We need a family of small air-driven slide tables for people who build assembly and pick-and-place machines, starting with two sizes. Plan on 5,000 of each a year. Both move 20 mm, never less and at most 1 mm more. The big one carries 2 kg, the small one 0.6 kg, with the work's centre up to 10 mm off the table's face. Top speed is 500 mm/s with light work (0.2 kg and 0.08 kg); at full load 200 mm/s is enough. At 5 bar I want 100 N out and 75 N back from the big one, 20 N and 15 N from the small one. There must be no play you can feel at the work.

Space is tight. Closed, the big one has to fit in 90 x 55 x 36 mm and weigh under 400 g; the small one gets 65 x 35 x 22 mm and 120 g. Air is filtered, 1.5 to 7 bar, proof 12 bar, and the slide should start unloaded at 1.5. Ambient is -20 to 70 °C. Ports are M5, on one side. Customers add their own round 4 mm switches, and some will bolt on stroke adjusters at the front or rear, so leave places for those. Their plates are already drilled, big size first: work on the table 4 x M4 at 28 x 35 mm or 4 x M3 at 24 x 30; work on the moving front face 2 x M5 at 38 or 2 x M3 at 24; machine side 2 x M5 at 40 or 2 x M4 at 35. It must also bolt down from the table side, with M4 or M3. Locating pins are 4 mm and 3 mm.

We have our own machining and assembly, and regular suppliers for castings, profiles, sheet metal, mouldings, springs, grinding, heat treatment, plating and standard hardware.

# The design

Sizes are given as large / small. Across is x, along the stroke is y, and z runs from the table's outer face to the machine face.

**1. What the loads ask for**

- Lifting the work takes 20 / 6 N, so the thrust targets set the pistons.
- The moving parts weigh an estimated 170 / 48 g. Full load at 200 mm/s then brings ½ × 2.17 × 0.2² = 0.043 J and ½ × 0.648 × 0.2² = 0.013 J to the stops. Light work at 500 mm/s brings 0.046 / 0.016 J. I rate the stops at 0.055 / 0.018 J.
- Stopping loads the guide far more than weight does, because the work sits well away from the pistons' line.

**2. Two bores over the guide**

One 16 mm bore gives 201 mm² × 0.5 MPa = 100.5 N, which seal drag takes below 100 N. Even that bore adds 4 mm of height to a 32 mm slide and uses up the 36 mm. Putting the cylinder beside the guide fails on width: a 36 mm guide plus 33 mm of bores is 69 mm, against 55.

So two bores of 12 / 6 mm lie side by side above the guide, 20 / 12.4 mm apart. The web between them takes the mounting threads and the guide's screws on the centre line. Thrust at 0.5 MPa is 2 × 113.1 × 0.5 = 113 N out and 2 × 84.8 × 0.5 = 85 N back, with 6 mm rods. The small size gives 28 / 21 N, with 3 mm rods.

**3. A guide without play**

Plain bushes on the rods need running clearance, which the work would feel. A recirculating ball carriage can be preloaded, but needs return channels beside its tracks, and a 20 mm stroke has no use for them. I choose crossed rollers: a centre rail on the body, two outer rails in the table, and 7 / 9 rollers of 3 / 1.5 mm in each of two cages. Table floor to body seat is only 7.5 / 5.3 mm.

Three set screws press one outer rail inward and remove the play. The other rail lies against the channel wall.

In the hardest outward stop the large slide's mass pulls with about 370 N (see 5). With the work 10 mm off the table and the rods 23 mm above its face, that makes 370 × 33 = 12 N·m. Over 21 mm between opposed end rollers and two rows at 45 degrees, one roller sees about 410 N. On 1.3 mm of shared contact that is about 2,800 MPa; the small size reaches about 3,200 MPa. Hardened roller contacts stand 4,000 MPa, so the rails are O1 tool steel, hardened and ground.

**4. Air to both pistons from one side**

From each M5 port one drilling, 2.5 / 1.6 mm, runs through the near bore and the web into the far bore. No cross-hole needs a plug. At 500 mm/s the large pistons displace 113 cm³/s, or 23 m/s in the drilling.

A seal dragged over a hole can be cut. Both ends of each bore are therefore opened to 12.3 / 6.6 mm past the drillings. The piston seals measure 12.2 / 6.2 mm free; they go in from the rear and pass the drilling there untouched.

**5. Stops and stroke**

TPU rings ahead of the pistons meet the front covers on opening. A TPU plug in the end plate meets the body on closing. On the large size two 10 x 6 x 3 mm rings at 30 MPa modulus give about 1,005 N/mm. At rated energy and 7 bar they peak at 526 N and crush 0.5 mm. Air supplies 158 N of that, and the moving mass the other 368 N.

Stop to stop is 20.4 / 20.2 mm. At 7 bar the rubber gives another 0.3 / 0.2 mm.

**6. Joining rods to plate without a fight**

Two rods and a preloaded guide would bind if bolted rigidly together. Each rod ends in a flanged joint that sits in a U-slot of the end plate, with 0.08 mm of end play. The large neck is 7 mm in an 8.2 mm slot, so it floats 0.6 mm each way. The slots open toward the base, so the finished guide drops over the joints.

At the open end only the joints hold the table along the stroke, and their end play alone would let the work move 0.08 mm. So a bowed U of 0.3 / 0.15 mm spring steel lies in the front recess of each slot, between the plate and the joint's front flange, and keeps the plate against the rear flange. Loose on the round neck, it could turn its open side to the base and drop out when the guide comes off. The recess therefore keys its straight sides, and a dab of elastic adhesive holds its closed end to the plate. Free, it bows 0.27 / 0.2 mm; in place, 0.08 mm. On the large size its two legs, 4 mm wide together over a span of 10 mm, give about 4 × 206,000 × 4 × 0.3³ / 10³ = 89 N/mm, so 0.19 mm of squeeze presses with 17 N. The small one presses with 6.7 N. Two springs hold 34 / 13 N, against 21 / 6 N when the slide hangs with full load. A harder outward pull flattens them and moves the table 0.08 mm. At a friction of 0.15, a side push of 5 / 2 N still shifts a joint. Pressed flat, the steel sees about 1,000 / 1,140 MPa.

The large joint is held by an M3 screw in the rod. The 3 mm rod can't be tapped M2.5, as 0.25 mm of wall would remain. It is threaded outside, into the joint, and locked by a nut.

**7. Materials and making**

- **Body and table:** 6063-T6, extruded, sawn, milled and anodised; the bores are reamed and honed. Switch grooves and channels run full length, so the die gives them. The large body holds roughly 42 cm³: 115 g in aluminium, 330 g in steel, which would break the 400 g limit.
- **End plate:** 6061-T6, milled from bar, because its stepped slots and its pads need cutting from both faces.
- **Rails:** milled, hardened, and ground with raceways within 0.003 mm.
- **Cages:** moulded PA6; each roller snaps into a pocket that holds its angle.
- **Stopper plates and seal retainers:** stamped 304.
- **Covers:** turned 6061-T6.
- **Pistons and magnet holders:** turned brass.
- **Joints:** turned free-cutting steel, nickel plated.
- **Joint springs:** stamped and bowed from spring steel strip, hardened to 1,700 MPa.
- **Rods:** one in C45, ground and hard chromed. The one that carries the magnet is 303 stainless, which doesn't draw the field away from the switches.
- **Bumpers:** moulded TPU.
- **Striker pads:** turned 303 stainless, pressed into the table's rear for an adjuster to strike.
- **Bought:** rollers, seals, O-rings, circlips, magnets, washers, dowels, screws and nuts.

There is no cable inside. The customer connects two hoses, with a 5/2 valve and exhaust throttles, and lays switches in the two side grooves.

**8. Order of assembly**

1. Fit rod seals and O-rings to the front covers; push them in and add retainers and circlips.
2. Build each rod with bumper, magnet holder, piston and seal; insert from the rear.
3. Hold each rod by a key in its piston and fasten its joint.
4. Close the rear with covers and circlips; leak test.
5. Build the guide on the table, slide in greased cages, set the preload, and fit the end plate with its joint springs glued in.
6. Lower the guide onto the body, slots over joints and dowels into holes. Drive two screws from the base.

For service, those two screws release the whole guide. The preload is reset with the guide off, as the body hides the rear screws of the adjustable rail.

**9. Check against the brief**

| Target | Verdict |
|---|---|
| Stroke 20, +1/0 mm | Met at nominal sizes: 20.4 / 20.2 mm, up to 20.7 / 20.4 at 7 bar. ISO 2768 lets the large rod, front cover and circlip groove take 0.15 + 0.1 + 0.1 = 0.35 of the 0.4 mm spare, so the whole chain, with bumpers, must be worked out before release; scatter to be tested |
| Payload, 10 mm off the table | Roller contacts 2,800 / 3,200 MPa before preload, against a static 4,000; preload and fatigue from repeated stops are still to be worked out; to be tested |
| Speed with load | Within the stops' rating: 0.046 / 0.016 J at most; life to be tested |
| Thrust at 5 bar | 113 and 85 N, 28 and 21 N before seal drag; net force to be tested |
| Closed size | Met: 80 x 50 x 32 and 58 x 31 x 20 mm, against 90 x 55 x 36 and 65 x 35 x 22 |
| Mass | Estimated 350 / 100 g; to be weighed |
| No play | Across the stroke: preloaded guide, to be tested. Along it: the joint springs hold an outward pull of 34 / 13 N, or 25 / 8 N with plate and joint each 0.025 mm off, against 21 / 6 N of hanging weight; scatter of strip and bow must be added. A harder pull gives 0.08 mm, at worst 0.13. That stays open: the buyer must name the pull, or the springs get stiffer. Life of the springs to be tested |
| Start at 1.5 bar | Small size has 6.4 N coming back, against an estimated 2 to 3 N of drag; to be tested |
| 12 bar proof, -20 to 70 °C | To be tested; cold TPU stops harder, which raises the roller pressure. By 70 °C the large aluminium channel widens about 0.02 mm more than the steel in it, which can undo the preload. Calculate both before release |
| Ports, switches, hole patterns, adjusters | Met: M5 ports on one side, 4.25 mm switch grooves, work 28 x 35 / 24 x 30, front 38 / 24, machine 40 / 35, pins 4 / 3 mm, M4 / M3 from the table side, adjuster threads front and rear. Whether the magnets trip the switches is to be tested; the small size's rear adjuster threads are only 2.6 mm deep, so their hold is to be tested |
| 5,000 of each a year | Suits extrusion, moulding and stamping; capacity to be confirmed |

Weak spots, still open:

- 2 kg at 500 mm/s would bring 0.27 J, five times the stops' rating. The customer must throttle the exhaust.
- The large table's work threads run right through its floor, and two of them come out under the guide rails. A work screw that enters more than 6 mm there pushes on a rail. Those two must become blind, unless the buyer agrees to a screw limit.
- The small outer rails keep only 0.65 mm of steel beside their screw counterbores; the stress there needs a calculation.
- From the table side, the small slide's front mounting bolt must be a countersunk M3; the buyer has yet to be asked.

design.py (build123d, millimetres) builds the pieces and their assembly, and ends with product, the parts list, where each made piece names the folder of its shop programs. Its other words: bodies: what moves as one, the first standing still; joins: how the copies of a body hold; joints: a tree, each at 0 in the pose drawn; stops: copies that meet at the end of a range; couples: gears, screws, belts and cables; order: each copy with the way it comes from, and how far; show: about six seconds of the product at work; stands: false if it is held, hung or bolted down; mounted: what a wall, door or bench holds; carries: the load of its use; yearly: how many are made in a year; spec: the ratings, loads, sizes and flows of such a product; drives: what moves each axis; tools: tool points with their payload; tolerances: datums, sizes and fits that matter, by piece. Part 1 of 2:

FILE: design.py
"""Two twin-rod pneumatic slide tables with crossed roller guides, bore 12 and bore 6, lying base up.

In each unit x runs across toward the ports, y from the body's front face to its rear,
and z from the table's top toward the body's base.
"""
import math
from types import SimpleNamespace

from build123d import *


# Each size is given for (bore 12, bore 6).
SIZES = dict(
    bore=(12, 6),
    rod_d=(6, 3),
    rod_pitch=(20, 12.4),
    axis_z=(23, 15),
    height=(32, 20),
    stroke=(20, 20),
    stroke_spare=(0.4, 0.2),  # further travel until the inner bumpers meet their covers: the stroke's tolerance is +1.0/0
    closed_gap=(2, 1),  # end plate to body, filled by the end bumper
    payload_kg=(2, 0.6),
    stop_joules=(0.055, 0.018),  # kinetic energy that the rubber stops are rated for
    stands_at=((0, 0), (64.7, 47.9)),
    heading=(0, -2.2),
    # Body
    body_w=(49, 30),
    body_l=(70, 51.5),
    body_z=(12.5, 9.2),  # lower edge of its sides
    seat_z=(13.5, 9.5),  # floor of the shallow channel that carries the centre rail
    seat_w=(37, 19.4),
    base_step=((5.75, 15), (4.5, 9.4)),  # relief over each bore, from x to x
    switch_z=((19.75, 26.25), (12.1, 17.1)),
    switch_inset=(2.4, 2.2),  # side face to the middle of a switch groove
    switch_flare=(0.5, 0.2),
    mouth_d=(13, 8),  # seat of cover flange and circlip
    clip_at=(2, 2),  # end face to the circlip groove
    cover_bore=(12.3, 6.6),  # each end of a bore is opened out past its port, so that no seal is squeezed over a drilling
    cover_bore_l=((22, 11.5), (16.7, 11.2)),  # from the front face, from the rear face
    mount_y=((15, 55), (10.5, 45.5)),
    mount_m=(5, 4),
    mount_depth=(10, 8),  # tapped from the base, the core runs through
    pin_x=(20, 12.3),
    pin_y=((15, 55), (10.5, 30.5)),  # a hole and a slot
    pin_d=(4, 3),
    pin_depth=(3.5, 2.2),
    port_y=((20.5, 60), (14.5, 42.5)),
    port_depth=(6, 8.8),  # the small unit's are tapped right through into the near bore
    passage_y=((20.5, 60), (14.5, 41.8)),  # from each port through the near bore into the far one
    passage_d=(2.5, 1.6),
    adjuster_seat=((2, 13.3), (1.7, 9.2)),  # from y to y, for the bracket of a stroke adjuster
    side_seat_depth=(1, 0.5),
    adjuster_m=(4, 2.5),
    adjuster_y=(7, 5),
    adjuster_z=((19, 27), (12, 17.5)),
    adjuster_depth=(5.4, 3.5),
    rear_x=((0, 20.5), (0, 12.5)),  # tapped holes for the rear adjuster's bracket
    rear_z=((18, 28), (12, 17.5)),
    rear_depth=(6, 2.6),
    # Table, with y from its front end
    table_w=(50, 31),
    table_l=(71, 52),
    table_h=(12, 8.5),
    table_floor=(6, 4.2),
    table_chamfer=(1.5, 1),
    top_relief_w=(12.5, 8),
    work_m=(4, 3),
    work_pitch=(28, 24),
    work_y=((8, 43), (14.5, 44.5)),
    work_depth=(None, 4.5),  # the large table's run through
    work_pin_y=((8, 43), (19, 39)),
    access_d=(9, 7),  # over the mounting holes when closed
    striker_seat=((35.5, 54.5), (31, 44)),  # from y to y, for the adjuster's striker block
    striker_y=((40.5, 49), (34.3, 40.8)),
    striker_z=(7.5, 4.8),
    striker_depth=(4.1, 3.5),
    pad_z=(7.5, 4.8),
    preload_m=(3, 2),
    preload_l=(6, 5),
    preload_y=((20, 35.5, 51), (19, 27, 35)),
    # End plate
    plate_w=(50, 30.5),
    plate_t=(8, 5.5),
    plate_top=(29, 17.5),
    recess_w=(12.5, 9),
    recess_depth=(3.4, 2.3),
    slot_w=(8.2, 5),
    window_w=(18.8, 9.6),
    window_z=((5.3, 15), (4.3, 9.8)),
    window_r=(1.6, 0.8),
    tool_m=(5, 3),
    tool_pitch=(38, 24),
    tool_z=(16.5, 9.6),
    plate_screw=((4, 12), (3, 8)),  # thread and length
    plate_screw_pitch=(41.5, 23.6),
    plate_screw_z=(5, 3.9),
    plate_counterbore=(7.3, 5.8),
    bumper_z=(19.3, 12),
    bumper_hole=(6.2, 3.2),
    bumper_nose=(2, 1.5),  # length of the barb that snaps ahead of the hole's neck
    bumper_head=(8.4, 4.6),
    bumper_core=(3, 1.3),  # cored from the rear to an even wall
    # Guide
    roller_d=(3, 1.5),
    roller_l=(2.8, 1.4),
    rollers=(7, 9),  # in each cage
    roller_pitch=(4.2, 2.4),
    race_x=(9, 4.5),  # where the rollers run
    race_z=(9.5, 6.2),
    rail_gap=(1.2, 0.6),
    rail_l=(48, 36),
    rail_edge=(0.3, 0.2),
    race_relief=(0.6, 0.4),  # slot at the root of each groove
    centre_rail_y=(-5.5, -1),  # its nose
    centre_rail_h=(7, 4.9),
    centre_screw=((4, 20), (2.5, 12)),
    centre_screw_y=((6, 31), (4.5, 24.5)),
    centre_counterbore=(7.5, 4.8),
    bolt_room=(8, None),  # hole in the centre rail for the front mounting bolt's head; the small rail seats a countersunk M3 instead
    dowel=((3, 8), (2, 6)),
    dowel_y=((23, 38), (18, 30)),
    outer_rail_y=(11.5, 8.5),  # its front end, in the table
    outer_rail_w=(8.4, 4.5),
    outer_rail_h=(7, 5),
    outer_screw=((2.5, 8), (1.6, 6)),
    outer_screws=(2, 3),
    outer_screw_pitch=(25, 12.5),
    outer_counterbore=(5, 3.2),
    stopper_t=(0.8, 0.8),
    stopper_screw=((3, 5), (2, 3)),
    stopper_pitch=(9, 4.2),  # of the two screws in each end of the centre rail
    stopper_reach=(0.25, -0.1),  # past a raceway's face; the small ones stop the cage by its core alone
    cage_l=(31, 23.3),
    cage_h=(5.8, 3.5),
    cage_t=(0.8, 0.45),
    cage_core=(2.6, 1.25),  # side of the diamond that rides in the raceways
    pocket_play=(0.2, 0.1),  # of a roller in its pocket
    pocket_lip=(0.1, 0.07),  # by which each wall of a pocket reaches round its roller
    # Floating joint
    joint_m=(3, 2.5),  # the small rod's thread passes inside the lip of its seal
    joint_flange=((11, 2.6), (8, 1.8)),  # diameter and thickness
    joint_neck=(7, 4.5),
    joint_back=((10, 2), (7, 0.6)),  # the flange that pushes the plate
    joint_spring=((0.3, 5.8, 5), (0.15, 4.2, 2.3)),  # thickness, and from the rod's axis to its closed end and to its tips
    # Cylinder
    clip=((1, 13.6, 3.6, 1.8, 1.5), (0.8, 8.4, 2.4, 1.1, 1)),  # DIN 472: thickness, groove, lug, back, plier hole
    o_ring=((10.5, 1), (5, 1)),  # bore and cord, on the covers
    o_groove=((10.7, 1.4), (5, 1.4)),  # floor and width, for a squeeze of 20%
    cover_land=(1, 0.9),  # each side of a cover's O-ring
    front_flange=(2.5, 2),
    front_cover_l=(13.6, 7.8),
    back_flange=(1.4, 0.8),
    rod_seal=((9, 2), (5, 1.3)),  # outside and height
    retainer_t=(1, 0.6),
    inner_bumper=((10, 3), (5.2, 2)),  # diameter and thickness
    piston_l=(8, 5),
    piston_land=(2, 0.9),  # ahead of its seal
    piston_seal=((8, 2), (3.4, 1.4)),  # inside and width
    piston_key=((5, 2.5), (2.5, 1.5)),  # hexagon socket: across flats and depth
    piston_m=(4, 2),
    magnet=((10, 6, 3), (5.2, 3.4, 2)),
    holder_flange=(1.2, 1),
)

# Sizes that both units share
THREADS = {1.6: (0.35, 1.25), 2: (0.4, 1.6), 2.5: (0.45, 2.05), 3: (0.5, 2.5), 4: (0.7, 3.3), 5: (0.8, 4.2)}  # ISO metric: pitch, tap drill
CLEARANCE = {1.6: 1.8, 2: 2.2, 2.5: 2.9, 3: 3.4, 4: 4.5}
CAP_HEADS = {1.6: (3, 1.5), 2.5: (4.5, 2), 3: (5.5, 2.5), 4: (7, 3)}  # ISO 4762: head, key
PAN_HEADS = {2: (4, 1.6), 3: (5.6, 2.4)}  # ISO 7045: head, height
SET_KEYS = {2: 0.9, 3: 1.5}  # ISO 4026
DRILL_POINT = 140
MOUTH = 0.2  # chamfer of holes and turned edges
LEAD_IN = 0.3  # chamfer where a part is pushed in
SEAL_LEAD = 30  # degrees, where a seal enters a bore
HEAD_SUNK = 0.2  # cap screws lie this far under their faces
REAM_STOCK, REAM_RUN_OUT = 0.2, 0.5
PROFILE_R = 0.4  # corners of the extrusions
RELIEF = 0.3  # depth of the lengthwise steps in base and table top
SWITCH_D, SWITCH_PLAY, SWITCH_NECK = 4, 0.25, 3.1  # C-slot for a round 4 mm cylinder switch
PORT_M = 5  # M5 x 0.8 pneumatic port to ISO 16030, with 4.5 or more of full thread
SLOT_EXTRA = 1  # a pin slot is this much longer than wide
PLATE_Z = 0.5  # the end plate stands back from the table's top
REGISTER_H, REGISTER_PLAY = 1, 0.05  # two pads behind the end plate enter the corners of the table's channel
REGISTER_INSET = 0.5  # from the window, and from the top of the table's walls
PRELOAD_GAP = 0.2  # behind the adjustable rail
FLOAT, FLOAT_BAND = 0.08, 0.025  # end play of a floating joint, taken up by its spring, and what each of its two pieces may be off, as coated
SPRING_PLAY, SPRING_FOOT = 0.3, 0.8  # of a joint spring across the recess that keys it, and the length of its glued end
ROD_PLAY, PISTON_PLAY, COVER_PLAY, RETAINER_PLAY = 0.1, 0.06, 0.06, 0.3  # on the diameter
CLIP_PLAY = 0.1
DOWEL_POSITION, RAIL_HOLE_POSITION = 0.015, 0.05
RACE_BAND, SEAT_BAND = 0.003, 0.02  # what a ground raceway and a finish-milled face may be off
SEAL_ROOM, LIP_SQUEEZE = 0.2, 0.1
ROD_TAPER = 20  # degrees, from the small rod's thread up to its ground diameter
CHIP_ROOM = 0.3  # under a broached socket
CAGE_R = 0.2
STOPPER_INSET = 0.1  # short of a rail's other faces
RUBBER_GRIP, BARB = 0.3, 0.3  # interference of the bumpers, and the step that holds the end bumper
BUMPER_SUNK = 0.3
DRAFT = 1  # degrees
WASHER_T, WASHER_SQUEEZE = 0.5, 0.1
PAD_D, PAD_L, PAD_PRESS = 4.5, 4, 0.03
SPOOL_PILOT = 1.5
SUNK_M, SUNK_HEAD_D, SUNK_KEY = 3, 6.72, 2  # ISO 10642 M3
JOINT_SCREW_L = 16
BUSH_KEY, BUSH_SOCKET = 2.5, 1.7
NUT_AF, NUT_T = 5, 1.25  # ISO 4035 M2.5 as stocked; the thread and the mouth of the bore have room for its full 1.6
WORKING_MPA, HIGHEST_MPA, PROOF_MPA, SPEED = 0.5, 0.7, 1.2, 500
BUMPER_MPA = 30  # modulus of the bumpers' TPU

SIDES = (-1, 1)  # switch side, port side
UP, DOWN, FRONT, REAR, PORT_SIDE, SWITCH_SIDE = (0, 0, 1), (0, 0, -1), (0, -1, 0), (0, 1, 0), (1, 0, 0), (-1, 0, 0)


def unit(column):
    """One column of SIZES, and the sizes that follow from it."""
    s = SimpleNamespace(**{name: both[column] for name, both in SIZES.items()})
    s.frame = Pos(*s.stands_at) * Rot(Z=s.heading)
    s.bore_x = [side * s.rod_pitch / 2 for side in SIDES]
    s.tapped_rod = s.rod_d >= 2 * s.joint_m  # a thick rod is tapped for its joint's screw, a thin one threaded into its joint and locked by a nut
    # Cylinder
    s.clip_t, s.clip_groove = s.clip[:2]
    s.cover_at = s.clip_at + s.clip_t
    s.front_cover_y = s.cover_at + s.retainer_t
    s.front_mouth = s.front_cover_y + s.front_flange + CLIP_PLAY
    s.rear_mouth = s.cover_at + s.back_flange + CLIP_PLAY
    s.ring_lead = min(0.6 * (s.mouth_d - s.cover_bore) / 2, LEAD_IN)
    s.back_cover_l = s.back_flange + 2 * s.cover_land + s.o_groove[1]
    s.passage_end = s.bore_x[0] + s.bore / 2 - s.passage_d / 2
    s.shoulder_y = s.front_cover_y + s.front_cover_l + s.stroke_spare + s.inner_bumper[1]
    s.holder_sleeve = s.magnet[2] + WASHER_T - WASHER_SQUEEZE
    s.holder_l = s.holder_sleeve + s.holder_flange
    s.piston_y = s.shoulder_y + s.holder_l
    s.piston_groove = s.piston_seal[1] + SEAL_ROOM
    s.piston_grip = s.piston_l - s.piston_key[1] - CHIP_ROOM
    s.stub_l = s.holder_l + s.piston_grip
    s.piston_thread = s.piston_grip + 2 * THREADS[s.piston_m][0]
    # Table, end plate and rods
    s.table_y = -s.closed_gap - s.stroke
    s.plate_y = s.table_y - s.plate_t
    s.bumper_neck = s.bumper_hole - 2 * BARB
    s.spring_room = s.joint_spring[0] + FLOAT
    s.neck_l = s.plate_t - s.recess_depth + s.spring_room
    s.joint_l = s.joint_flange[1] + s.neck_l + s.joint_back[1]
    s.joint_y = s.plate_y + s.recess_depth - s.spring_room - s.joint_flange[1]  # the spring holds the plate against the rear flange
    s.rod_y = s.joint_y + (s.joint_l - SPOOL_PILOT if s.tapped_rod else BUSH_SOCKET + 2 * CHIP_ROOM)
    s.rod_l = round(s.shoulder_y - s.rod_y, 2)
    s.rod_thread = round(s.joint_y + (JOINT_SCREW_L if s.tapped_rod else s.joint_l + NUT_T) + 2 * THREADS[s.joint_m][0] - s.rod_y, 1)
    s.rod_tip = s.rod_thread + THREADS[s.joint_m][0]  # a thin rod is turned down this far
    s.plate_grip = s.plate_t - s.plate_screw[0] - HEAD_SUNK
    s.plate_screw_depth = s.plate_screw[1] - s.plate_grip + 2 * THREADS[s.plate_screw[0]][0]
    s.access_y = [y + s.closed_gap for y in s.mount_y]
    # Guide
    s.race_depth = s.roller_d / math.sqrt(2)  # from the rollers' path to the root of a groove
    s.centre_rail_w = 2 * s.race_x - s.rail_gap
    s.centre_rail_z = s.seat_z - s.centre_rail_h
    s.centre_mid = s.centre_rail_y + s.rail_l / 2
    s.dowel_depth = s.dowel[1] / 2 + MOUTH
    s.outer_x = s.race_x + (s.rail_gap + s.outer_rail_w) / 2
    s.outer_mid = s.outer_rail_y + s.rail_l / 2
    s.wall_x = s.outer_x + s.outer_rail_w / 2
    s.outer_screw_y = spaced(s.outer_screws, s.outer_screw_pitch)
    s.stopper_depth = s.stopper_screw[1] - s.stopper_t + 1.5 * THREADS[s.stopper_screw[0]][0]
    s.pad_x = (s.wall_x + s.table_w / 2) / 2
    # A cage goes half the stroke, and lies midway in the room that the four stoppers leave it at both ends of travel
    outer_y = s.table_y + s.outer_rail_y
    s.cage_y = (max(s.centre_rail_y, outer_y + s.stroke / 2) + min(s.centre_rail_y - s.stroke / 2, outer_y) + s.rail_l) / 2
    inner = s.window_w / 2 + REGISTER_INSET
    s.register_x = ((-s.wall_x - PRELOAD_GAP + REGISTER_PLAY, -inner), (inner, s.wall_x - REGISTER_PLAY))
    s.register_z = (s.table_floor + REGISTER_PLAY, s.table_h - REGISTER_INSET)
    return s


def spaced(count, pitch):
    """Evenly spaced places about zero."""
    return [(k - (count - 1) / 2) * pitch for k in range(count)]


LARGE, SMALL = unit(0), unit(1)


# ---------------------------------------------------------------- Holes

def on(normal, points):
    """Places on the face that looks along normal."""
    return Locations(*[Plane(origin=point, z_dir=normal).location for point in points])


def point_length(d):
    return d / 2 / math.tan(math.radians(DRILL_POINT / 2))


def core_depth(m, depth):
    """How deep a blind thread's core is drilled."""
    return round(depth + 1.5 * THREADS[m][0] + 0.05, 2)


class SteppedHole(BasePartObject):
    """A hole with a chamfered mouth, by its steps (diameter, depth); it ends flat or in the drill's point."""

    def __init__(self, *steps, point=False, mouth=MOUTH):
        first, last = steps[0], steps[-1]
        outline, top = [(0, 0)] + ([(first[0] / 2 + mouth, 0)] if mouth else []), mouth
        for d, depth in steps:
            outline += [(d / 2, -top), (d / 2, -depth)]
            top = depth
        outline.append((0, -top - point * point_length(last[0])))
        section = Face(Wire.make_polygon([(r, 0, z) for r, z in outline]))
        super().__init__(Solid.revolve(section, 360, Axis.Z), mode=Mode.SUBTRACT)


def tapped_hole(m, depth, flat=False):
    SteppedHole((m, depth), (THREADS[m][1], core_depth(m, depth)), point=not flat)


def lead_in(d, size, depth):
    """A cone that leads a seal into a bore of diameter d, which begins at that depth."""
    with Locations((0, 0, -depth)):
        Cone(d / 2, d / 2 + size, size / math.tan(math.radians(SEAL_LEAD)), align=(Align.CENTER, Align.CENTER, Align.MAX), mode=Mode.SUBTRACT)


def reamed_hole(d, depth):
    SteppedHole((d, depth), (d - REAM_STOCK, depth + REAM_RUN_OUT), point=True, mouth=LEAD_IN)


# ---------------------------------------------------------------- Body, table and end plate

def body_section(s):
    """The finished section without its bores, in x and z."""
    with BuildSketch() as section:
        with Locations((0, s.body_z)):
            Rectangle(s.body_w, s.height - s.body_z, align=(Align.CENTER, Align.MIN))
        fillet(section.vertices(), PROFILE_R)
        with Locations((0, s.seat_z)):
            Rectangle(s.seat_w, s.height, align=(Align.CENTER, Align.MAX), mode=Mode.SUBTRACT)
        inner, outer = s.base_step
        with Locations(*[(side * (inner + outer) / 2, s.height) for side in SIDES]):
            Trapezoid(outer - inner, RELIEF, 45, rotation=180, align=(Align.CENTER, Align.MIN), mode=Mode.SUBTRACT)
        with Locations(*[(-s.body_w / 2, z) for z in s.switch_z]):
            with Locations((s.switch_inset, 0)):
                Circle((SWITCH_D + SWITCH_PLAY) / 2, mode=Mode.SUBTRACT)
            Rectangle(2 * s.switch_inset, SWITCH_NECK, mode=Mode.SUBTRACT)
            RegularPolygon(SWITCH_NECK / 2 + s.switch_flare, 4, mode=Mode.SUBTRACT)
    return section.sketch


def make_body(s):
    side_x = s.body_w / 2
    seat_x = side_x - s.side_seat_depth
    screw_m = s.centre_screw[0]
    through = s.height - s.seat_z
    section = Plane.XZ * body_section(s)
    with BuildPart() as body:
        extrude(section, amount=s.body_l, dir=REAR)
        # Bores, each end with a circlip groove, a cover seat and a cover bore, and a lead-in at each step
        for normal, y, mouth, opened in zip((FRONT, REAR), (0, s.body_l), (s.front_mouth, s.rear_mouth), s.cover_bore_l):
            with on(normal, [(x, y, s.axis_z) for x in s.bore_x]):
                SteppedHole((s.mouth_d, mouth), (s.cover_bore, opened), (s.bore, s.body_l))
                lead_in(s.cover_bore, s.ring_lead, mouth)
                lead_in(s.bore, (s.cover_bore - s.bore) / 2, opened)
                with Locations((0, 0, -s.clip_at)):
                    Cylinder(s.clip_groove / 2, s.clip_t + CLIP_PLAY, align=(Align.CENTER, Align.CENTER, Align.MAX), mode=Mode.SUBTRACT)
        # Base: mounting threads, rail screws, pin hole and slot
        with on(UP, [(0, y, s.height) for y in s.mount_y]):
            SteppedHole((s.mount_m, s.mount_depth), (THREADS[s.mount_m][1], through))
        with on(UP, [(0, y, s.height) for y in s.centre_screw_y]):
            SteppedHole((s.centre_counterbore, screw_m + HEAD_SUNK), (CLEARANCE[screw_m], through), mouth=0)
        with on(UP, [(s.pin_x, s.pin_y[0], s.height)]):
            reamed_hole(s.pin_d, s.pin_depth)
        with BuildSketch(Plane.XY.offset(s.height)):
            with Locations((s.pin_x, s.pin_y[1])):
                SlotOverall(s.pin_d + SLOT_EXTRA, s.pin_d, rotation=90)
        extrude(amount=-s.pin_depth, mode=Mode.SUBTRACT)
        # Dowels of the centre rail
        with on(DOWN, [(0, y, s.seat_z) for y in s.dowel_y]):
            reamed_hole(s.dowel[0], s.dowel_depth)
        # Ports, and the drillings that feed both bores
        with on(PORT_SIDE, [(side_x, y, s.axis_z) for y in s.port_y]):
            tapped_hole(PORT_M, s.port_depth, flat=True)
        with on(PORT_SIDE, [(side_x, y, s.axis_z) for y in s.passage_y]):
            SteppedHole((s.passage_d, side_x - s.passage_end), point=True, mouth=0)
        # Seat and threads for the front adjuster's bracket
        with Locations((seat_x, s.adjuster_seat[0], 0)):
            Box(s.side_seat_depth, s.adjuster_seat[1] - s.adjuster_seat[0], s.height, align=Align.MIN, mode=Mode.SUBTRACT)
        with on(PORT_SIDE, [(seat_x, s.adjuster_y, z) for z in s.adjuster_z]):
            tapped_hole(s.adjuster_m, s.adjuster_depth, flat=True)
        # Threads for the rear adjuster's bracket
        with on(REAR, [(x, s.body_l, z) for x in s.rear_x for z in s.rear_z]):
            tapped_hole(s.adjuster_m, s.rear_depth, flat=True)
    return body.part


def table_section(s):
    """The channel as machined, in x and z."""
    with BuildSketch() as section:
        Rectangle(s.table_w, s.table_h, align=(Align.CENTER, Align.MIN))
        chamfer(section.vertices().group_by(Axis.Y)[0], s.table_chamfer)
        fillet(section.vertices().group_by(Axis.Y)[-1], PROFILE_R)
        with Locations((s.wall_x, s.table_floor)):
            Rectangle(2 * s.wall_x + PRELOAD_GAP, s.table_h, align=(Align.MAX, Align.MIN), mode=Mode.SUBTRACT)
        Trapezoid(s.top_relief_w, RELIEF, 45, align=(Align.CENTER, Align.MIN), mode=Mode.SUBTRACT)
    return section.sketch


def make_table(s):
    side_x = s.table_w / 2
    seat_x = side_x - s.side_seat_depth
    section = Plane.XZ * table_section(s)
    with BuildPart() as table:
        extrude(section, amount=s.table_l, dir=REAR)
        # Top: threads for the work, pin hole and slot, access to the mounting bolts
        with on(DOWN, [(side * s.work_pitch / 2, y, 0) for side in SIDES for y in s.work_y]):
            if s.work_depth:
                tapped_hole(s.work_m, s.work_depth)
            else:
                SteppedHole((s.work_m, s.table_floor))
        with on(DOWN, [(0, s.work_pin_y[0], RELIEF)]):
            reamed_hole(s.pin_d, s.pin_depth)
        with BuildSketch(Plane.XY.offset(RELIEF)):
            with Locations((0, s.work_pin_y[1])):
                SlotOverall(s.pin_d + SLOT_EXTRA, s.pin_d, rotation=90)
        extrude(amount=s.pin_depth, mode=Mode.SUBTRACT)
        with on(DOWN, [(0, y, RELIEF) for y in s.access_y]):
            SteppedHole((s.access_d, s.table_floor))
        # Threads of the outer rails, the preload screws and the end plate
        with on(UP, [(side * s.outer_x, s.outer_mid + y, s.table_floor) for side in SIDES for y in s.outer_screw_y]):
            SteppedHole((s.outer_screw[0], s.table_floor))
        with on(SWITCH_SIDE, [(-side_x, y, s.race_z) for y in s.preload_y]):
            SteppedHole((s.preload_m, side_x - s.wall_x))
        with on(FRONT, [(side * s.plate_screw_pitch / 2, 0, s.plate_screw_z) for side in SIDES]):
            tapped_hole(s.plate_screw[0], s.plate_screw_depth)
        # Seat and threads for the striker block
        with Locations((seat_x, s.striker_seat[0], 0)):
            Box(s.side_seat_depth, s.striker_seat[1] - s.striker_seat[0], s.table_h, align=Align.MIN, mode=Mode.SUBTRACT)
        with on(PORT_SIDE, [(seat_x, y, s.striker_z) for y in s.striker_y]):
            tapped_hole(s.adjuster_m, s.striker_depth, flat=True)
        # Seat of the pad that the rear adjuster meets
        with on(REAR, [(s.pad_x, s.table_l, s.pad_z)]):
            reamed_hole(PAD_D, PAD_L)
    return table.part


def make_end_plate(s):
    """Its front face lies on y = 0."""
    screw_m = s.plate_screw[0]
    with BuildPart() as plate:
        with BuildSketch(Plane.XZ) as outline:
            with Locations((0, PLATE_Z)):
                Rectangle(s.plate_w, s.plate_top - PLATE_Z, align=(Align.CENTER, Align.MIN))
            chamfer(outline.vertices().group_by(Axis.Y)[0], s.table_chamfer)
            # Window for the nose of the centre rail
            with Locations((0, sum(s.window_z) / 2)):
                RectangleRounded(s.window_w, s.window_z[1] - s.window_z[0], s.window_r, mode=Mode.SUBTRACT)
        extrude(amount=-s.plate_t)
        # Pads that locate it in the table's channel
        low, high = s.register_z
        with BuildSketch(Plane.XZ.offset(-s.plate_t)):
            for left, right in s.register_x:
                with Locations((left, low)):
                    Rectangle(right - left, high - low, align=Align.MIN)
        extrude(amount=-REGISTER_H)
        chamfer(plate.edges().group_by(Axis.Y)[-1], LEAD_IN)
        # Stepped slots of the floating joints, open toward the base
        for width, depth in ((s.recess_w, s.recess_depth), (s.slot_w, s.plate_t)):
            with BuildSketch(Plane.XZ):
                with Locations(*[(x, s.plate_top) for x in s.bore_x]):
                    SlotCenterToCenter(2 * (s.plate_top - s.axis_z), width, rotation=90)
            extrude(amount=-depth, mode=Mode.SUBTRACT)
        with on(FRONT, [(side * s.tool_pitch / 2, 0, s.tool_z) for side in SIDES]):
            SteppedHole((s.tool_m, s.plate_t))
        with on(FRONT, [(side * s.plate_screw_pitch / 2, 0, s.plate_screw_z) for side in SIDES]):
            SteppedHole((s.plate_counterbore, screw_m + HEAD_SUNK), (CLEARANCE[screw_m], s.plate_t), mouth=0)
        with on(FRONT, [(0, 0, s.bumper_z)]):
            SteppedHole((s.bumper_hole, BUMPER_SUNK + s.bumper_nose), mouth=0)
        with on(REAR, [(0, s.plate_t, s.bumper_z)]):
            SteppedHole((s.bumper_neck, s.plate_t), mouth=LEAD_IN)
    return plate.part


# ---------------------------------------------------------------- Crossed roller guide

def rail_section(s, width, height, race_z, races):
    """A rail in x and z, with a 90 degree raceway for the rollers that run at each x of races."""
    with BuildSketch() as section:
        Rectangle(width, height, align=(Align.CENTER, Align.MIN))
        chamfer(section.vertices(), s.rail_edge)
        with Locations(*[(x, race_z) for x in races]):
            Rectangle(s.roller_d, s.roller_d, rotation=45, mode=Mode.SUBTRACT)
            Rectangle(2 * s.race_depth, s.race_relief, mode=Mode.SUBTRACT)
    return section.sketch


def make_centre_rail(s):
    """Its origin is the middle of the face toward the table."""
    top = s.centre_rail_h
    section = Plane.XZ * rail_section(s, s.centre_rail_w, top, s.race_z - s.centre_rail_z, [side * s.race_x for side in SIDES])
    with BuildPart() as rail:
        extrude(section, amount=s.rail_l / 2, both=True)
        with on(UP, [(0, y - s.centre_mid, top) for y in s.centre_screw_y]):
            SteppedHole((s.centre_screw[0], top))
        with on(UP, [(0, y - s.centre_mid, top) for y in s.dowel_y]):
            reamed_hole(s.dowel[0], s.dowel_depth)
        with on(DOWN, [(0, s.mount_y[0] - s.centre_mid, 0)]):
            if s.bolt_room:
                SteppedHole((s.bolt_room, top))
            else:
                CounterSinkHole(CLEARANCE[SUNK_M] / 2, SUNK_HEAD_D / 2, counter_sink_angle=90)
        for end in (FRONT, REAR):
            with on(end, [(side * s.stopper_pitch / 2, end[1] * s.rail_l / 2, top / 2) for side in SIDES]):
                tapped_hole(s.stopper_screw[0], s.stopper_depth)
    return rail.part


def make_outer_rail(s):
    """Its origin is the middle of the face that lies on the table; the raceway looks toward -x."""
    top, screw_m = s.outer_rail_h, s.outer_screw[0]
    section = Plane.XZ * rail_section(s, s.outer_rail_w, top, s.race_z - s.table_floor, [s.race_x - s.outer_x])
    with BuildPart() as rail:
        extrude(section, amount=s.rail_l / 2, both=True)
        with on(UP, [(0, y, top) for y in s.outer_screw_y]):
            SteppedHole((s.outer_counterbore, screw_m + HEAD_SUNK), (CLEARANCE[screw_m], top), mouth=0)
        for end in (FRONT, REAR):
            with on(end, [(0, end[1] * s.rail_l / 2, top / 2)]):
                tapped_hole(s.stopper_screw[0], s.stopper_depth, flat=True)
    return rail.part


def roller_seats(s):
    """Along a cage: each roller leans 45 degrees, the other way from its neighbours."""
    return [Pos(Y=y) * Rot(Y=45 if k % 2 else -45) for k, y in enumerate(spaced(s.rollers, s.roller_pitch))]


def make_cage(s):
    """A strip with a diamond core that rides in the raceways; each roller snaps through a window into a pocket that keeps it at its angle"""
    with BuildPart() as cage:
        with BuildSketch(Plane.XZ):
            Rectangle(s.cage_core, s.cage_core, rotation=45)
            Rectangle(s.cage_core * math.sqrt(2) - CAGE_R, s.cage_h, mode=Mode.INTERSECT)
            Rectangle(s.cage_t, s.cage_h)
        extrude(amount=s.cage_l / 2, both=True)
        with BuildSketch(Plane.YZ):
            with GridLocations(s.roller_pitch, 0, s.rollers, 1):
                RectangleRounded(s.roller_d - 2 * s.pocket_lip, (s.roller_d + s.roller_l) / math.sqrt(2) + s.pocket_play, CAGE_R)
        extrude(amount=s.roller_d, both=True, mode=Mode.SUBTRACT)
        with Locations(*roller_seats(s)):
            Cylinder((s.roller_d + s.pocket_play) / 2, s.roller_l, mode=Mode.SUBTRACT)
    return cage.part


def stopper_blank(s, centre):
    """The plate that closes a rail's raceways and stops the cage: its ends in x from the rail's middle, its height and its holes."""
    if centre:
        ends, height = spaced(2, s.centre_rail_w + 2 * s.stopper_reach), s.centre_rail_h
    else:
        ends, height = (-s.outer_rail_w / 2 - s.stopper_reach, s.outer_rail_w / 2 - STOPPER_INSET), s.outer_rail_h
    return ends, height - 2 * STOPPER_INSET, spaced(2 if centre else 1, s.stopper_pitch)


def make_stopper(s, centre):
    (left, right), height, holes = stopper_blank(s, centre)
    with BuildPart() as stopper:
        with BuildSketch():
            with Locations((left, 0)):
                RectangleRounded(right - left, height, s.stopper_t, align=(Align.MIN, Align.CENTER))
            with Locations(*[(x, 0) for x in holes]):
                Circle(CLEARANCE[s.stopper_screw[0]] / 2, mode=Mode.SUBTRACT)
        extrude(amount=s.stopper_t)
    return stopper.part


# ---------------------------------------------------------------- Cylinder: each piece along z, front or outer end on z = 0

BASE = (Align.CENTER, Align.CENTER, Align.MIN)


def circles(part, radius, *heights):
    """The round edges of that radius at those heights."""
    return [e for e in part.edges().filter_by(GeomType.CIRCLE)
            if math.isclose(e.radius, radius, abs_tol=1e-4) and any(math.isclose(e.arc_center.Z, z, abs_tol=1e-4) for z in heights)]


def groove(inner_d, outer_d, start, width):
    """Cuts a square groove round the axis."""
    section = Plane.XZ * Pos(inner_d / 2, start) * Face.make_rect((outer_d - inner_d) / 2, width).moved(Pos((outer_d - inner_d) / 4, width / 2))
    revolve(section, Axis.Z, mode=Mode.SUBTRACT)


def hexagon(across_flats, z):
    with BuildSketch(Plane.XY.offset(z)) as sketch:
        RegularPolygon(across_flats / 2, 6, major_radius=False)
    return sketch.sketch


def make_rod(s):
    with BuildPart() as rod:
        Cylinder(s.piston_m / 2, s.rod_l + s.stub_l, align=BASE)  # carries the magnet holder, and is threaded for the piston
        chamfer(circles(rod, s.piston_m / 2, s.rod_l + s.stub_l), LEAD_IN)
        if s.tapped_rod:
            Cylinder(s.rod_d / 2, s.rod_l, align=BASE)
            chamfer(circles(rod, s.rod_d / 2, 0), LEAD_IN)
            with on(DOWN, [(0, 0, 0)]):
                tapped_hole(s.joint_m, s.rod_thread)
        else:
            Cylinder(s.joint_m / 2, s.rod_tip, align=BASE)
            chamfer(circles(rod, s.joint_m / 2, 0), LEAD_IN)
            taper = (s.rod_d - s.joint_m) / 2 / math.tan(math.radians(ROD_TAPER))
            with Locations((0, 0, s.rod_tip)):
                Cone(s.joint_m / 2, s.rod_d / 2, taper, align=BASE)
            with Locations((0, 0, s.rod_tip + taper)):
                Cylinder(s.rod_d / 2, s.rod_l - s.rod_tip - taper, align=BASE)
    return rod.part


def make_piston(s):
    """Screws onto the rod with adhesive, and clamps the magnet holder; a key in its socket tightens it, and holds the rod while the joint is fastened"""
    d, (key, depth) = s.bore - PISTON_PLAY, s.piston_key
    socket = hexagon(key, s.piston_l)
    with BuildPart() as piston:
        Cylinder(d / 2, s.piston_l, align=BASE)
        chamfer(circles(piston, d / 2, 0, s.piston_l), LEAD_IN)
        groove(s.piston_seal[0], s.bore, s.piston_land, s.piston_groove)
        with on(DOWN, [(0, 0, 0)]):
            SteppedHole((s.piston_m, s.piston_l))
        with on(UP, [(0, 0, s.piston_l)]):
            SteppedHole((key, depth + CHIP_ROOM), mouth=LEAD_IN)
        extrude(socket, amount=-depth, mode=Mode.SUBTRACT)
    return piston.part


def make_magnet_holder(s):
    """Lies against the rod's shoulder, and carries the magnet on its sleeve"""
    flange_d, sleeve_d = s.magnet[0], s.magnet[1] - ROD_PLAY
    with BuildPart() as holder:
        Cylinder(flange_d / 2, s.holder_flange, align=BASE)
        Cylinder(sleeve_d / 2, s.holder_l, align=BASE)
        chamfer(circles(holder, sleeve_d / 2, s.holder_l), MOUTH)
        with on(DOWN, [(0, 0, 0)]):
            SteppedHole((s.piston_m + ROD_PLAY, s.holder_l))
    return holder.part


def cover_blank(s, flange, length):
    """Flange, spigot and O-ring groove, as both covers have them"""
    flange_d, spigot_d = s.mouth_d - ROD_PLAY, s.cover_bore - COVER_PLAY
    with BuildPart() as cover:
        Cylinder(flange_d / 2, flange, align=BASE)
        Cylinder(spigot_d / 2, length, align=BASE)
        chamfer(circles(cover, spigot_d / 2, length), LEAD_IN)
        groove(s.o_groove[0], s.cover_bore, flange + s.cover_land, s.o_groove[1])
    return cover.part


def make_front_cover(s):
    """Guides the rod; its seal goes straight into an open seat, which the retainer shuts"""
    guide_d = s.rod_d + ROD_PLAY
    blank = cover_blank(s, s.front_flange, s.front_cover_l)
    with BuildPart() as cover:
        add(blank)
        Hole(guide_d / 2)
        chamfer(circles(cover, guide_d / 2, s.front_cover_l), LEAD_IN)
        with on(DOWN, [(0, 0, 0)]):
            SteppedHole((s.rod_seal[0], s.rod_seal[1] + SEAL_ROOM), mouth=LEAD_IN)
    return cover.part


def make_seal_retainer(s):
    """Lies under the front circlip, centred by the bore's mouth and clear of the rod."""
    return ring(s.mouth_d - ROD_PLAY, s.rod_d + RETAINER_PLAY, s.retainer_t)


def make_back_cover(s):
    return cover_blank(s, s.back_flange, s.back_cover_l)


def joint_blank(s):
    """Two flanges that take the end plate between them: the rear one pushes it, the front one draws it."""
    (flange_d, flange_t), (back_d, back_t) = s.joint_flange, s.joint_back
    with BuildPart() as joint:
        Cylinder(flange_d / 2, flange_t, align=BASE)
        Cylinder(s.joint_neck / 2, s.joint_l, align=BASE)
        with Locations((0, 0, flange_t + s.neck_l)):
            Cylinder(back_d / 2, back_t, align=BASE)
        chamfer(circles(joint, flange_d / 2, flange_t) + circles(joint, back_d / 2, flange_t + s.neck_l), LEAD_IN)  # lead the plate in
        chamfer(circles(joint, flange_d / 2, 0) + (circles(joint, back_d / 2, s.joint_l) if s.tapped_rod else []), MOUTH)
    return joint.part


def make_spool():
    """The large unit's floating joint."""
    s = LARGE
    blank = joint_blank(s)
    with BuildPart() as spool:
        add(blank)
        with on(DOWN, [(0, 0, 0)]):
            CounterSinkHole(CLEARANCE[s.joint_m] / 2, SUNK_HEAD_D / 2, counter_sink_angle=90)
        with on(UP, [(0, 0, s.joint_l)]):
            SteppedHole((s.rod_d + ROD_PLAY, SPOOL_PILOT), mouth=LEAD_IN)  # centres it on the rod
    return spool.part


def make_joint_bush():
    """The small unit's floating joint; a hexagon key holds it while its lock nut is jammed against it."""
    s = SMALL
    blank = joint_blank(s)
    with BuildPart() as bush:
        add(blank)
        with on(UP, [(0, 0, s.joint_l)]):
            SteppedHole((s.joint_m, s.joint_l), mouth=LEAD_IN)
        with on(DOWN, [(0, 0, 0)]):
            SteppedHole((BUSH_KEY, BUSH_SOCKET + CHIP_ROOM), mouth=LEAD_IN)
        with BuildSketch():
            RegularPolygon(BUSH_KEY / 2, 6, major_radius=False)
        extrude(amount=BUSH_SOCKET, mode=Mode.SUBTRACT)
    return bush.part


def make_joint_spring(s):
    """A bowed U of strip in the end plate's recess, its closed end toward +y and its crest on the joint's front flange.

    It is drawn as squeezed in place; free, it bows 0.27 on bore 12 and 0.2 on bore 6.
    """
    (thickness, closed, tips), flange_d = s.joint_spring, s.joint_flange[0]
    foot = closed - SPRING_FOOT
    under = [(-tips, FLOAT), ((foot - tips) / 2, 0), (foot, FLOAT), (closed, FLOAT)]
    with BuildPart() as spring:
        with BuildSketch():
            with Locations((0, -flange_d)):
                SlotCenterToCenter(2 * flange_d, s.recess_w - SPRING_PLAY, rotation=90)
                SlotCenterToCenter(2 * flange_d, s.slot_w, rotation=90, mode=Mode.SUBTRACT)
        extrude(amount=2 * s.spring_room, both=True)
        with BuildSketch(Plane.YZ):
            Polygon(*under, *[(y, z + thickness) for y, z in reversed(under)], align=None)
        extrude(amount=flange_d, both=True, mode=Mode.INTERSECT)
    return spring.part


def make_end_bumper(s):
    """Pushed into the plate from behind, until its nose springs out ahead of the neck."""
    shank_l = s.plate_t - BUMPER_SUNK
    with BuildPart() as bumper:
        Cylinder(s.bumper_hole / 2, s.bumper_nose, align=BASE)
        Cylinder((s.bumper_neck + RUBBER_GRIP) / 2, shank_l, align=BASE)
        with Locations((0, 0, shank_l)):
            Cylinder(s.bumper_head / 2, s.closed_gap, align=BASE)
        fillet(circles(bumper, s.bumper_hole / 2, 0) + circles(bumper, s.bumper_head / 2, shank_l + s.closed_gap), LEAD_IN)
        with Locations((0, 0, s.closed_gap)):
            Cone(s.bumper_core / 2 - shank_l * math.tan(math.radians(DRAFT)), s.bumper_core / 2, shank_l, align=BASE, mode=Mode.SUBTRACT)
    return bumper.part


def ring(outer_d, inner_d, length):
    with BuildPart() as part:
        Cylinder(outer_d / 2, length, align=BASE)
        Hole(inner_d / 2)
    return part.part


def make_inner_bumper(s):
    """Grips the rod ahead of the piston"""
    return ring(s.inner_bumper[0], s.rod_d - RUBBER_GRIP, s.inner_bumper[1])


def make_striker_pad():
    """One size for both tables"""
    radius = (PAD_D + PAD_PRESS) / 2
    with BuildPart() as pad:
        Cylinder(radius, PAD_L, align=BASE)
        chamfer(circles(pad, radius, 0, PAD_L), LEAD_IN)
    return pad.part


# ---------------------------------------------------------------- Bought parts

def shank(screw, m, length):
    with Locations((0, 0, -length)):
        Cylinder(m / 2, length, align=BASE)
    chamfer(circles(screw, m / 2, -length), 0.12 * m)


def make_cap_screw(m, length):
    head_d, key = CAP_HEADS[m]
    socket = hexagon(key, m)
    with BuildPart() as screw:
        Cylinder(head_d / 2, m, align=BASE)
        chamfer(circles(screw, head_d / 2, m), 0.09 * m)
        shank(screw, m, length)
        extrude(socket, amount=-0.55 * m, mode=Mode.SUBTRACT)
    return screw.part


def make_pan_screw(m, length):
    head_d, head_h = PAN_HEADS[m]
    with BuildPart() as screw:
        Cylinder(head_d / 2, head_h, align=BASE)
        fillet(circles(screw, head_d / 2, head_h), 0.55 * head_h)
        shank(screw, m, length)
        for plane in (Plane.XZ, Plane.YZ):
            with BuildSketch(plane):
                with Locations((0, head_h)):
                    Trapezoid(m, 0.6 * head_h, 55, rotation=180, align=(Align.CENTER, Align.MIN))
            extrude(amount=0.12 * m, both=True, mode=Mode.SUBTRACT)
    return screw.part


def make_joint_screw():
    head_h = (SUNK_HEAD_D - SUNK_M) / 2
    socket = hexagon(SUNK_KEY, 0)
    with BuildPart() as screw:
        Cone(SUNK_M / 2, SUNK_HEAD_D / 2, head_h, align=(Align.CENTER, Align.CENTER, Align.MAX))
        shank(screw, SUNK_M, JOINT_SCREW_L)
        extrude(socket, amount=-0.7 * head_h, mode=Mode.SUBTRACT)
    return screw.part


def make_preload_screw(s):
    socket = hexagon(SET_KEYS[s.preload_m], 0)
    with BuildPart() as screw:
        shank(screw, s.preload_m, s.preload_l)
        extrude(socket, amount=-0.55 * s.preload_m, mode=Mode.SUBTRACT)
    return screw.part


def make_lock_nut():
    outline = hexagon(NUT_AF, 0)
    with BuildPart() as nut:
        Cylinder(0.6 * NUT_AF, NUT_T, align=BASE)
        chamfer(nut.edges().filter_by(GeomType.CIRCLE), 0.3, 0.1 * NUT_AF)
        extrude(outline, amount=NUT_T, mode=Mode.INTERSECT)
        Hole(SMALL.joint_m / 2)
    return nut.part


def make_dowel(s):
    d, length = s.dowel
    with BuildPart() as dowel:
        Cylinder(d / 2, length, align=BASE)
        chamfer(circles(dowel, d / 2, 0, length), d / 10)
    return dowel.part


def make_roller(s):
    with BuildPart() as roller:
        Cylinder(s.roller_d / 2, s.roller_l)
        chamfer(roller.edges().filter_by(GeomType.CIRCLE), s.roller_d / 20)
    return roller.part


def make_o_ring(s):
    bore, cord = s.o_ring
    with BuildPart() as o_ring:
        Torus((bore + cord) / 2, cord / 2)
    return o_ring.part


def make_rod_seal(s):
    """A U-cup, its heel on z = 0 and its lips toward the air."""
    inner, outer, height = s.rod_d / 2, s.rod_seal[0] / 2, s.rod_seal[1]
    lip = (outer - inner) / 4
    with BuildPart() as seal:
        with BuildSketch(Plane.XZ):
            Polygon((inner + ROD_PLAY / 2, 0), (outer, 0), (outer + LIP_SQUEEZE, height), (outer + LIP_SQUEEZE - lip, height),
                    (outer - lip, height / 3), (inner + lip, height / 3), (inner - LIP_SQUEEZE + lip, height), (inner - LIP_SQUEEZE, height), align=None)
        revolve(axis=Axis.Z)
    return seal.part


def make_piston_seal(s):
    """A ring that is stretched onto the groove's floor, with a thin lip toward each chamber; only the air presses a lip hard on the bore."""
    floor, tip, half = s.piston_seal[0] / 2, s.bore / 2 + LIP_SQUEEZE, s.piston_seal[1] / 2
    foot, root, lip = floor + 0.35 * (tip - floor), floor + 0.5 * (tip - floor), half / 3
    with BuildPart() as seal:
        with BuildSketch(Plane.XZ):
            Polygon((floor - LIP_SQUEEZE, 0), (root + lip, 0), (tip, half - lip / 2), (tip - lip / 2, half), (root, lip), (foot, lip), (foot, half),
                    (floor - LIP_SQUEEZE, half), align=None)
            mirror(about=Plane.XZ)
        revolve(axis=Axis.Z)
    return seal.part


def make_circlip(s):
    """DIN 472, sprung into its groove, the gap toward -y."""
    thickness, groove_d, lug, back, hole = s.clip
    outer, gap = groove_d / 2, lug
    reach, across = outer - lug + hole, gap / 2 + hole
    turn = math.asin(across / reach)
    with BuildPart() as clip:
        with BuildSketch() as flat:
            Circle(outer + back)
            with Locations((0, -0.2 * back)):
                Circle(outer - 0.8 * back, mode=Mode.SUBTRACT)
            with Locations(Rot(Z=math.degrees(turn))):
                with Locations((-gap / 4, -outer)):
                    Rectangle(2 * hole + gap / 2, 2 * lug)
            mirror(about=Plane.YZ)
            Circle(outer, mode=Mode.INTERSECT)
            Rectangle(gap, 2 * outer, align=(Align.CENTER, Align.MAX), mode=Mode.SUBTRACT)
            fillet(flat.vertices(), 0.2 * back)
            with Locations(*[(side * across, -reach * math.cos(turn)) for side in SIDES]):
                Circle(hole / 2, mode=Mode.SUBTRACT)
        extrude(amount=thickness)
    return clip.part


# ---------------------------------------------------------------- Places

def at(s, x=0, y=0, z=0, way=UP):
    """A place in a unit, with the piece's z along way."""
    x_dir = REAR if way[0] else PORT_SIDE
    return s.frame * Plane(origin=(x, y, z), x_dir=x_dir, z_dir=way).location


def in_bores(s, y, way=REAR):
    return [at(s, x, y, s.axis_z, way) for x in s.bore_x]


def rail_ends(s, middle, xs, z, lift=0):
    """Places on the front ends of rails, then on their rear ends."""
    return [at(s, x, middle + end[1] * (s.rail_l / 2 + lift), z, end) for end in (FRONT, REAR) for x in xs]


def places(s):
    """Where the copies of each piece lie."""
    centre_z, outer_z = s.centre_rail_z + s.centre_rail_h / 2, s.table_floor + s.outer_rail_h / 2
    outer_mid, outer_xs = s.table_y + s.outer_mid, [side * s.outer_x for side in SIDES]
    ring_at = s.cover_land + s.o_groove[1] / 2
    cages = [at(s, side * s.race_x, s.cage_y, s.race_z) * Rot(Z=180 if side < 0 else 0) for side in SIDES]
    magnet_y = s.shoulder_y + s.holder_flange
    return SimpleNamespace(
        body=at(s),
        table=at(s, y=s.table_y),
        plate=at(s, y=s.plate_y),
        plate_screws=[at(s, side * s.plate_screw_pitch / 2, s.table_y - s.plate_grip, s.plate_screw_z, FRONT) for side in SIDES],
        end_bumper=at(s, 0, s.plate_y + BUMPER_SUNK, s.bumper_z, REAR),
        pad=at(s, s.pad_x, s.table_y + s.table_l, s.pad_z, FRONT),
        centre_rail=at(s, 0, s.centre_mid, s.centre_rail_z),
        centre_screws=[at(s, 0, y, s.height - HEAD_SUNK - s.centre_screw[0]) for y in s.centre_screw_y],
        dowels=[at(s, 0, y, s.seat_z - s.dowel[1] / 2) for y in s.dowel_y],
        outer_rails=[at(s, x, outer_mid, s.table_floor) * Rot(Z=180 if x < 0 else 0) for x in outer_xs],
        outer_screws=[at(s, x, outer_mid + y, s.table_floor + s.outer_rail_h - HEAD_SUNK - s.outer_screw[0]) for x in outer_xs for y in s.outer_screw_y],
        preload_screws=[at(s, -s.wall_x - s.preload_l, s.table_y + y, s.race_z, SWITCH_SIDE) for y in s.preload_y],
        centre_stoppers=rail_ends(s, s.centre_mid, [0], centre_z),
        outer_stoppers=[place * Rot(Z=180 if x < 0 else 0) for place, x in zip(rail_ends(s, outer_mid, outer_xs, outer_z), 2 * outer_xs)],
        stopper_screws=rail_ends(s, s.centre_mid, spaced(2, s.stopper_pitch), centre_z, s.stopper_t) + rail_ends(s, outer_mid, outer_xs, outer_z, s.stopper_t),
        cages=cages,
        rollers=[cage * seat for cage in cages for seat in roller_seats(s)],
        front_covers=in_bores(s, s.front_cover_y),
        back_covers=in_bores(s, s.body_l - s.cover_at, FRONT),
        cover_rings=in_bores(s, s.front_cover_y + s.front_flange + ring_at) + in_bores(s, s.body_l - s.cover_at - s.back_flange - ring_at),
        circlips=[place * Rot(Z=180) for place in in_bores(s, s.cover_at, FRONT)] + in_bores(s, s.body_l - s.clip_at, FRONT),
        retainers=in_bores(s, s.cover_at),
        rod_seals=in_bores(s, s.front_cover_y),
        rods=in_bores(s, s.rod_y),
        inner_bumpers=in_bores(s, s.shoulder_y - s.inner_bumper[1]),
        pistons=in_bores(s, s.piston_y),
        piston_seals=in_bores(s, s.piston_y + s.piston_land + s.piston_groove / 2),
        holders=in_bores(s, s.shoulder_y),
        washer=in_bores(s, s.piston_y - WASHER_T)[0],
        magnet=in_bores(s, magnet_y)[0],
        joints=in_bores(s, s.joint_y),
        joint_springs=in_bores(s, s.joint_y + s.joint_flange[1]),
        joint_screws=in_bores(s, s.joint_y, FRONT),
        lock_nuts=in_bores(s, s.joint_y + s.joint_l),
    )


def copies(piece, where):
    return [place * piece for place in where]

if __name__ == "__main__":
    large, small = places(LARGE), places(SMALL)
    pad = make_striker_pad()
    assembly = Compound(children=[
        large.body * make_body(LARGE),  # Body 12-1
        large.table * make_table(LARGE),  # Table 12-1
        large.plate * make_end_plate(LARGE),  # End plate 12-1
        *copies(make_cap_screw(*LARGE.plate_screw), large.plate_screws),  # Plate screw 12, thread lock
        large.end_bumper * make_end_bumper(LARGE),  # End bumper 12-1
        large.pad * pad,  # Striker pad-1
        large.centre_rail * make_centre_rail(LARGE),  # Centre rail 12-1
        *copies(make_cap_screw(*LARGE.centre_screw), large.centre_screws),  # Centre rail screw 12
        *copies(make_dowel(LARGE), large.dowels),  # Dowel 12
        *copies(make_outer_rail(LARGE), large.outer_rails),  # Outer rail 12
        *copies(make_cap_screw(*LARGE.outer_screw), large.outer_screws),  # Outer rail screw 12, thread lock
        *copies(make_preload_screw(LARGE), large.preload_screws),  # Preload screw 12, thread lock
        *copies(make_stopper(LARGE, centre=True), large.centre_stoppers),  # Centre stopper 12
        *copies(make_stopper(LARGE, centre=False), large.outer_stoppers),  # Outer stopper 12
        *copies(make_pan_screw(*LARGE.stopper_screw), large.stopper_screws),  # Stopper screw 12, thread lock
        *copies(make_cage(LARGE), large.cages),  # Roller cage 12
        *copies(make_roller(LARGE), large.rollers),  # Roller 12
        *copies(make_front_cover(LARGE), large.front_covers),  # Front cover 12
        *copies(make_back_cover(LARGE), large.back_covers),  # Back cover 12
        *copies(make_o_ring(LARGE), large.cover_rings),  # Cover O-ring 12
        *copies(make_circlip(LARGE), large.circlips),  # Circlip 12
        *copies(make_rod_seal(LARGE), large.rod_seals),  # Rod seal 12
        *copies(make_seal_retainer(LARGE), large.retainers),  # Seal retainer 12
        large.rods[1] * make_rod(LARGE),  # Piston rod A 12-1
        large.rods[0] * make_rod(LARGE),  # Piston rod B 12-1
        *copies(make_inner_bumper(LARGE), large.inner_bumpers),  # Inner bumper 12
        *copies(make_piston(LARGE), large.pistons),  # Piston 12
        *copies(make_piston_seal(LARGE), large.piston_seals),  # Piston seal 12
        *copies(make_magnet_holder(LARGE), large.holders),  # Magnet holder 12
        large.washer * ring(*LARGE.magnet[:2], WASHER_T),  # Magnet washer 12-1
        large.magnet * ring(*LARGE.magnet),  # Magnet 12-1
        *copies(make_spool(), large.joints),  # Floating joint 12
        *copies(make_joint_spring(LARGE), large.joint_springs),  # Joint spring 12
        *copies(make_joint_screw(), large.joint_screws),  # Joint screw 12, thread lock
        small.body * make_body(SMALL),  # Body 6-1
        small.table * make_table(SMALL),  # Table 6-1
        small.plate * make_end_plate(SMALL),  # End plate 6-1
        *copies(make_cap_screw(*SMALL.plate_screw), small.plate_screws),  # Plate screw 6, thread lock
        small.end_bumper * make_end_bumper(SMALL),  # End bumper 6-1
        small.pad * pad,  # Striker pad-2
        small.centre_rail * make_centre_rail(SMALL),  # Centre rail 6-1
        *copies(make_cap_screw(*SMALL.centre_screw), small.centre_screws),  # Centre rail screw 6
        *copies(make_dowel(SMALL), small.dowels),  # Dowel 6
        *copies(make_outer_rail(SMALL), small.outer_rails),  # Outer rail 6
        *copies(make_cap_screw(*SMALL.outer_screw), small.outer_screws),  # Outer rail screw 6, thread lock
        *copies(make_preload_screw(SMALL), small.preload_screws),  # Preload screw 6, thread lock
        *copies(make_stopper(SMALL, centre=True), small.centre_stoppers),  # Centre stopper 6
        *copies(make_stopper(SMALL, centre=False), small.outer_stoppers),  # Outer stopper 6
        *copies(make_pan_screw(*SMALL.stopper_screw), small.stopper_screws),  # Stopper screw 6, thread lock
        *copies(make_cage(SMALL), small.cages),  # Roller cage 6
        *copies(make_roller(SMALL), small.rollers),  # Roller 6
        *copies(make_front_cover(SMALL), small.front_covers),  # Front cover 6
        *copies(make_back_cover(SMALL), small.back_covers),  # Back cover 6
        *copies(make_o_ring(SMALL), small.cover_rings),  # Cover O-ring 6
        *copies(make_circlip(SMALL), small.circlips),  # Circlip 6
        *copies(make_rod_seal(SMALL), small.rod_seals),  # Rod seal 6
        *copies(make_seal_retainer(SMALL), small.retainers),  # Seal retainer 6
        small.rods[1] * make_rod(SMALL),  # Piston rod A 6-1
        small.rods[0] * make_rod(SMALL),  # Piston rod B 6-1
        *copies(make_inner_bumper(SMALL), small.inner_bumpers),  # Inner bumper 6
        *copies(make_piston(SMALL), small.pistons),  # Piston 6
        *copies(make_piston_seal(SMALL), small.piston_seals),  # Piston seal 6
        *copies(make_magnet_holder(SMALL), small.holders),  # Magnet holder 6
        small.washer * ring(*SMALL.magnet[:2], WASHER_T),  # Magnet washer 6-1
        small.magnet * ring(*SMALL.magnet),  # Magnet 6-1
        *copies(make_joint_bush(), small.joints),  # Floating joint 6
        *copies(make_joint_spring(SMALL), small.joint_springs),  # Joint spring 6
        *copies(make_lock_nut(), small.lock_nuts),  # Lock nut 6
    ])


# ---------------------------------------------------------------- Product

ANODISED, RAIL_STEEL, SCREW_STEEL = "#d3d5d4 anodised aluminium", "#7b786f steel", "nickel"


def point(s, x=0, y=0, z=0):
    return [round(v, 4) for v in at(s, x, y, z).position]


def along(s, way, length=1):
    return [round(v * length, 6) for v in at(s, way=way).z_axis.direction]


def namer(s):
    """Names copies of a unit's piece by their numbers; the size goes before any note on thread lock."""
    def named(piece, *numbers):
        name, comma, note = piece.partition(",")
        return [f"{name} {s.bore}{comma}{note}-{k}" for k in numbers or (1,)]
    return named


def thread(m, male, start, end):
    return {"male": male, "d": m, "pitch": THREADS[m][0], "from": [0, 0, start], "to": [0, 0, end]}


def pieces(s):
    def made(name, material, finish, **more):
        return {f"{name} {s.bore}": {"folder": f"{name} {s.bore}".lower().replace(" ", "_"), "material": material, "finish": finish, **more}}

    def bought(name, what, **more):
        return {namer(s)(name)[0].rpartition("-")[0]: {"bought": what, **more}}

    def screw(name, standard, size):
        return bought(name, f"{standard} M{size[0]}x{size[1]}", finish=SCREW_STEEL)

    rod_threads = [thread(s.piston_m, True, s.rod_l + s.stub_l - s.piston_thread, s.rod_l + s.stub_l), thread(s.joint_m, not s.tapped_rod, 0, s.rod_thread)]
    nitrile = dict(material="rubber NBR", finish="black rubber")
    if s.tapped_rod:
        joint = made("Floating joint", "free-cutting steel 11SMnPb30", "nickel") | screw("Joint screw, thread lock", "ISO10642", (s.joint_m, JOINT_SCREW_L))
    else:
        joint = (made("Floating joint", "free-cutting steel 11SMnPb30", "nickel", threads=[thread(s.joint_m, False, BUSH_SOCKET + CHIP_ROOM, s.joint_l)])
                 | bought("Lock nut", f"ISO4035 M{s.joint_m}", finish=SCREW_STEEL))
    return {
        **made("Body", "aluminium 6063-T6", ANODISED),
        **made("Table", "aluminium 6063-T6", ANODISED),
        **made("End plate", "aluminium 6061-T6", ANODISED),
        **made("Centre rail", "tool steel O1", RAIL_STEEL),
        **made("Outer rail", "tool steel O1", RAIL_STEEL),
        **made("Roller cage", "PA6", "black plastic"),
        **made("Centre stopper", "stainless steel 304", RAIL_STEEL),
        **made("Outer stopper", "stainless steel 304", RAIL_STEEL),
        **made("Front cover", "aluminium 6061-T6", ANODISED),
        **made("Back cover", "aluminium 6061-T6", ANODISED),
        **made("Seal retainer", "stainless steel 304", "stainless steel"),
        **made("Piston rod A", "steel C45", "chrome", threads=rod_threads),
        **made("Piston rod B", "stainless steel 303", "polished stainless steel", threads=rod_threads),
        **made("Piston", "brass C360", "brass", threads=[thread(s.piston_m, False, 0, s.piston_grip)]),
        **made("Magnet holder", "brass C360", "brass"),
        **made("End bumper", "TPU", "#a9a565 plastic"),
        **made("Inner bumper", "TPU", "#a9a565 plastic"),
        **made("Joint spring", "spring steel", "blackened spring steel"),
        **joint,
        **screw("Plate screw, thread lock", "ISO4762", s.plate_screw),
        **screw("Centre rail screw", "ISO4762", s.centre_screw),
        **screw("Outer rail screw, thread lock", "ISO4762", s.outer_screw),
        **screw("Preload screw, thread lock", "ISO4026", (s.preload_m, s.preload_l)),
        **screw("Stopper screw, thread lock", "ISO7045", s.stopper_screw),
        **bought("Dowel", "ISO2338 {}x{}".format(*s.dowel)),
        **bought("Roller", f"cylindrical bearing roller {s.roller_d} x {s.roller_l}, hardened and lapped", material="bearing steel 100Cr6", finish="polished steel"),
        **bought("Cover O-ring", "ORING {}x{}".format(*s.o_ring), **nitrile),
        **bought("Piston seal", "pneumatic piston seal {} x {} x {}, NBR twin lip, low friction".format(s.bore, *s.piston_seal), **nitrile),
        **bought("Rod seal", "pneumatic rod seal {} x {} x {}, NBR u-cup".format(s.rod_d, *s.rod_seal), **nitrile),
        **bought("Circlip", f"bore circlip DIN 472 {s.mouth_d} x {s.clip_t}, groove {s.clip_groove} x {s.clip_t + CLIP_PLAY:g}",
                 material="spring steel", finish="blackened spring steel", flexible=True),
        **bought("Magnet", "ring magnet {} x {} x {}, magnetised along, neodymium".format(*s.magnet), material="neodymium magnet", finish="nickel"),
        **bought("Magnet washer", "NBR washer {} x {} x {}".format(*s.magnet[:2], WASHER_T), **nitrile),
    }


def numbers(count):
    return range(1, count + 1)


def pad_of(s):
    return "Striker pad-1" if s is LARGE else "Striker pad-2"


def bodies(s):
    n = namer(s)
    fastening = n("Joint screw, thread lock" if s.tapped_rod else "Lock nut", 1, 2)
    return {
        f"table {s.bore}": [
            *n("Table"), *n("End plate"), *n("Plate screw, thread lock", 1, 2), *n("End bumper"), pad_of(s), *n("Outer rail", 1, 2),
            *n("Outer rail screw, thread lock", *numbers(2 * s.outer_screws)), *n("Preload screw, thread lock", 1, 2, 3),
            *n("Outer stopper", 1, 2, 3, 4), *n("Stopper screw, thread lock", 5, 6, 7, 8),
            *n("Piston rod A"), *n("Piston rod B"), *n("Inner bumper", 1, 2), *n("Piston", 1, 2), *n("Piston seal", 1, 2),
            *n("Magnet holder", 1, 2), *n("Magnet washer"), *n("Magnet"), *n("Floating joint", 1, 2), *n("Joint spring", 1, 2), *fastening],
        **{copy.lower(): [copy] for copy in n("Roller cage", 1, 2) + n("Roller", *numbers(2 * s.rollers))},
    }
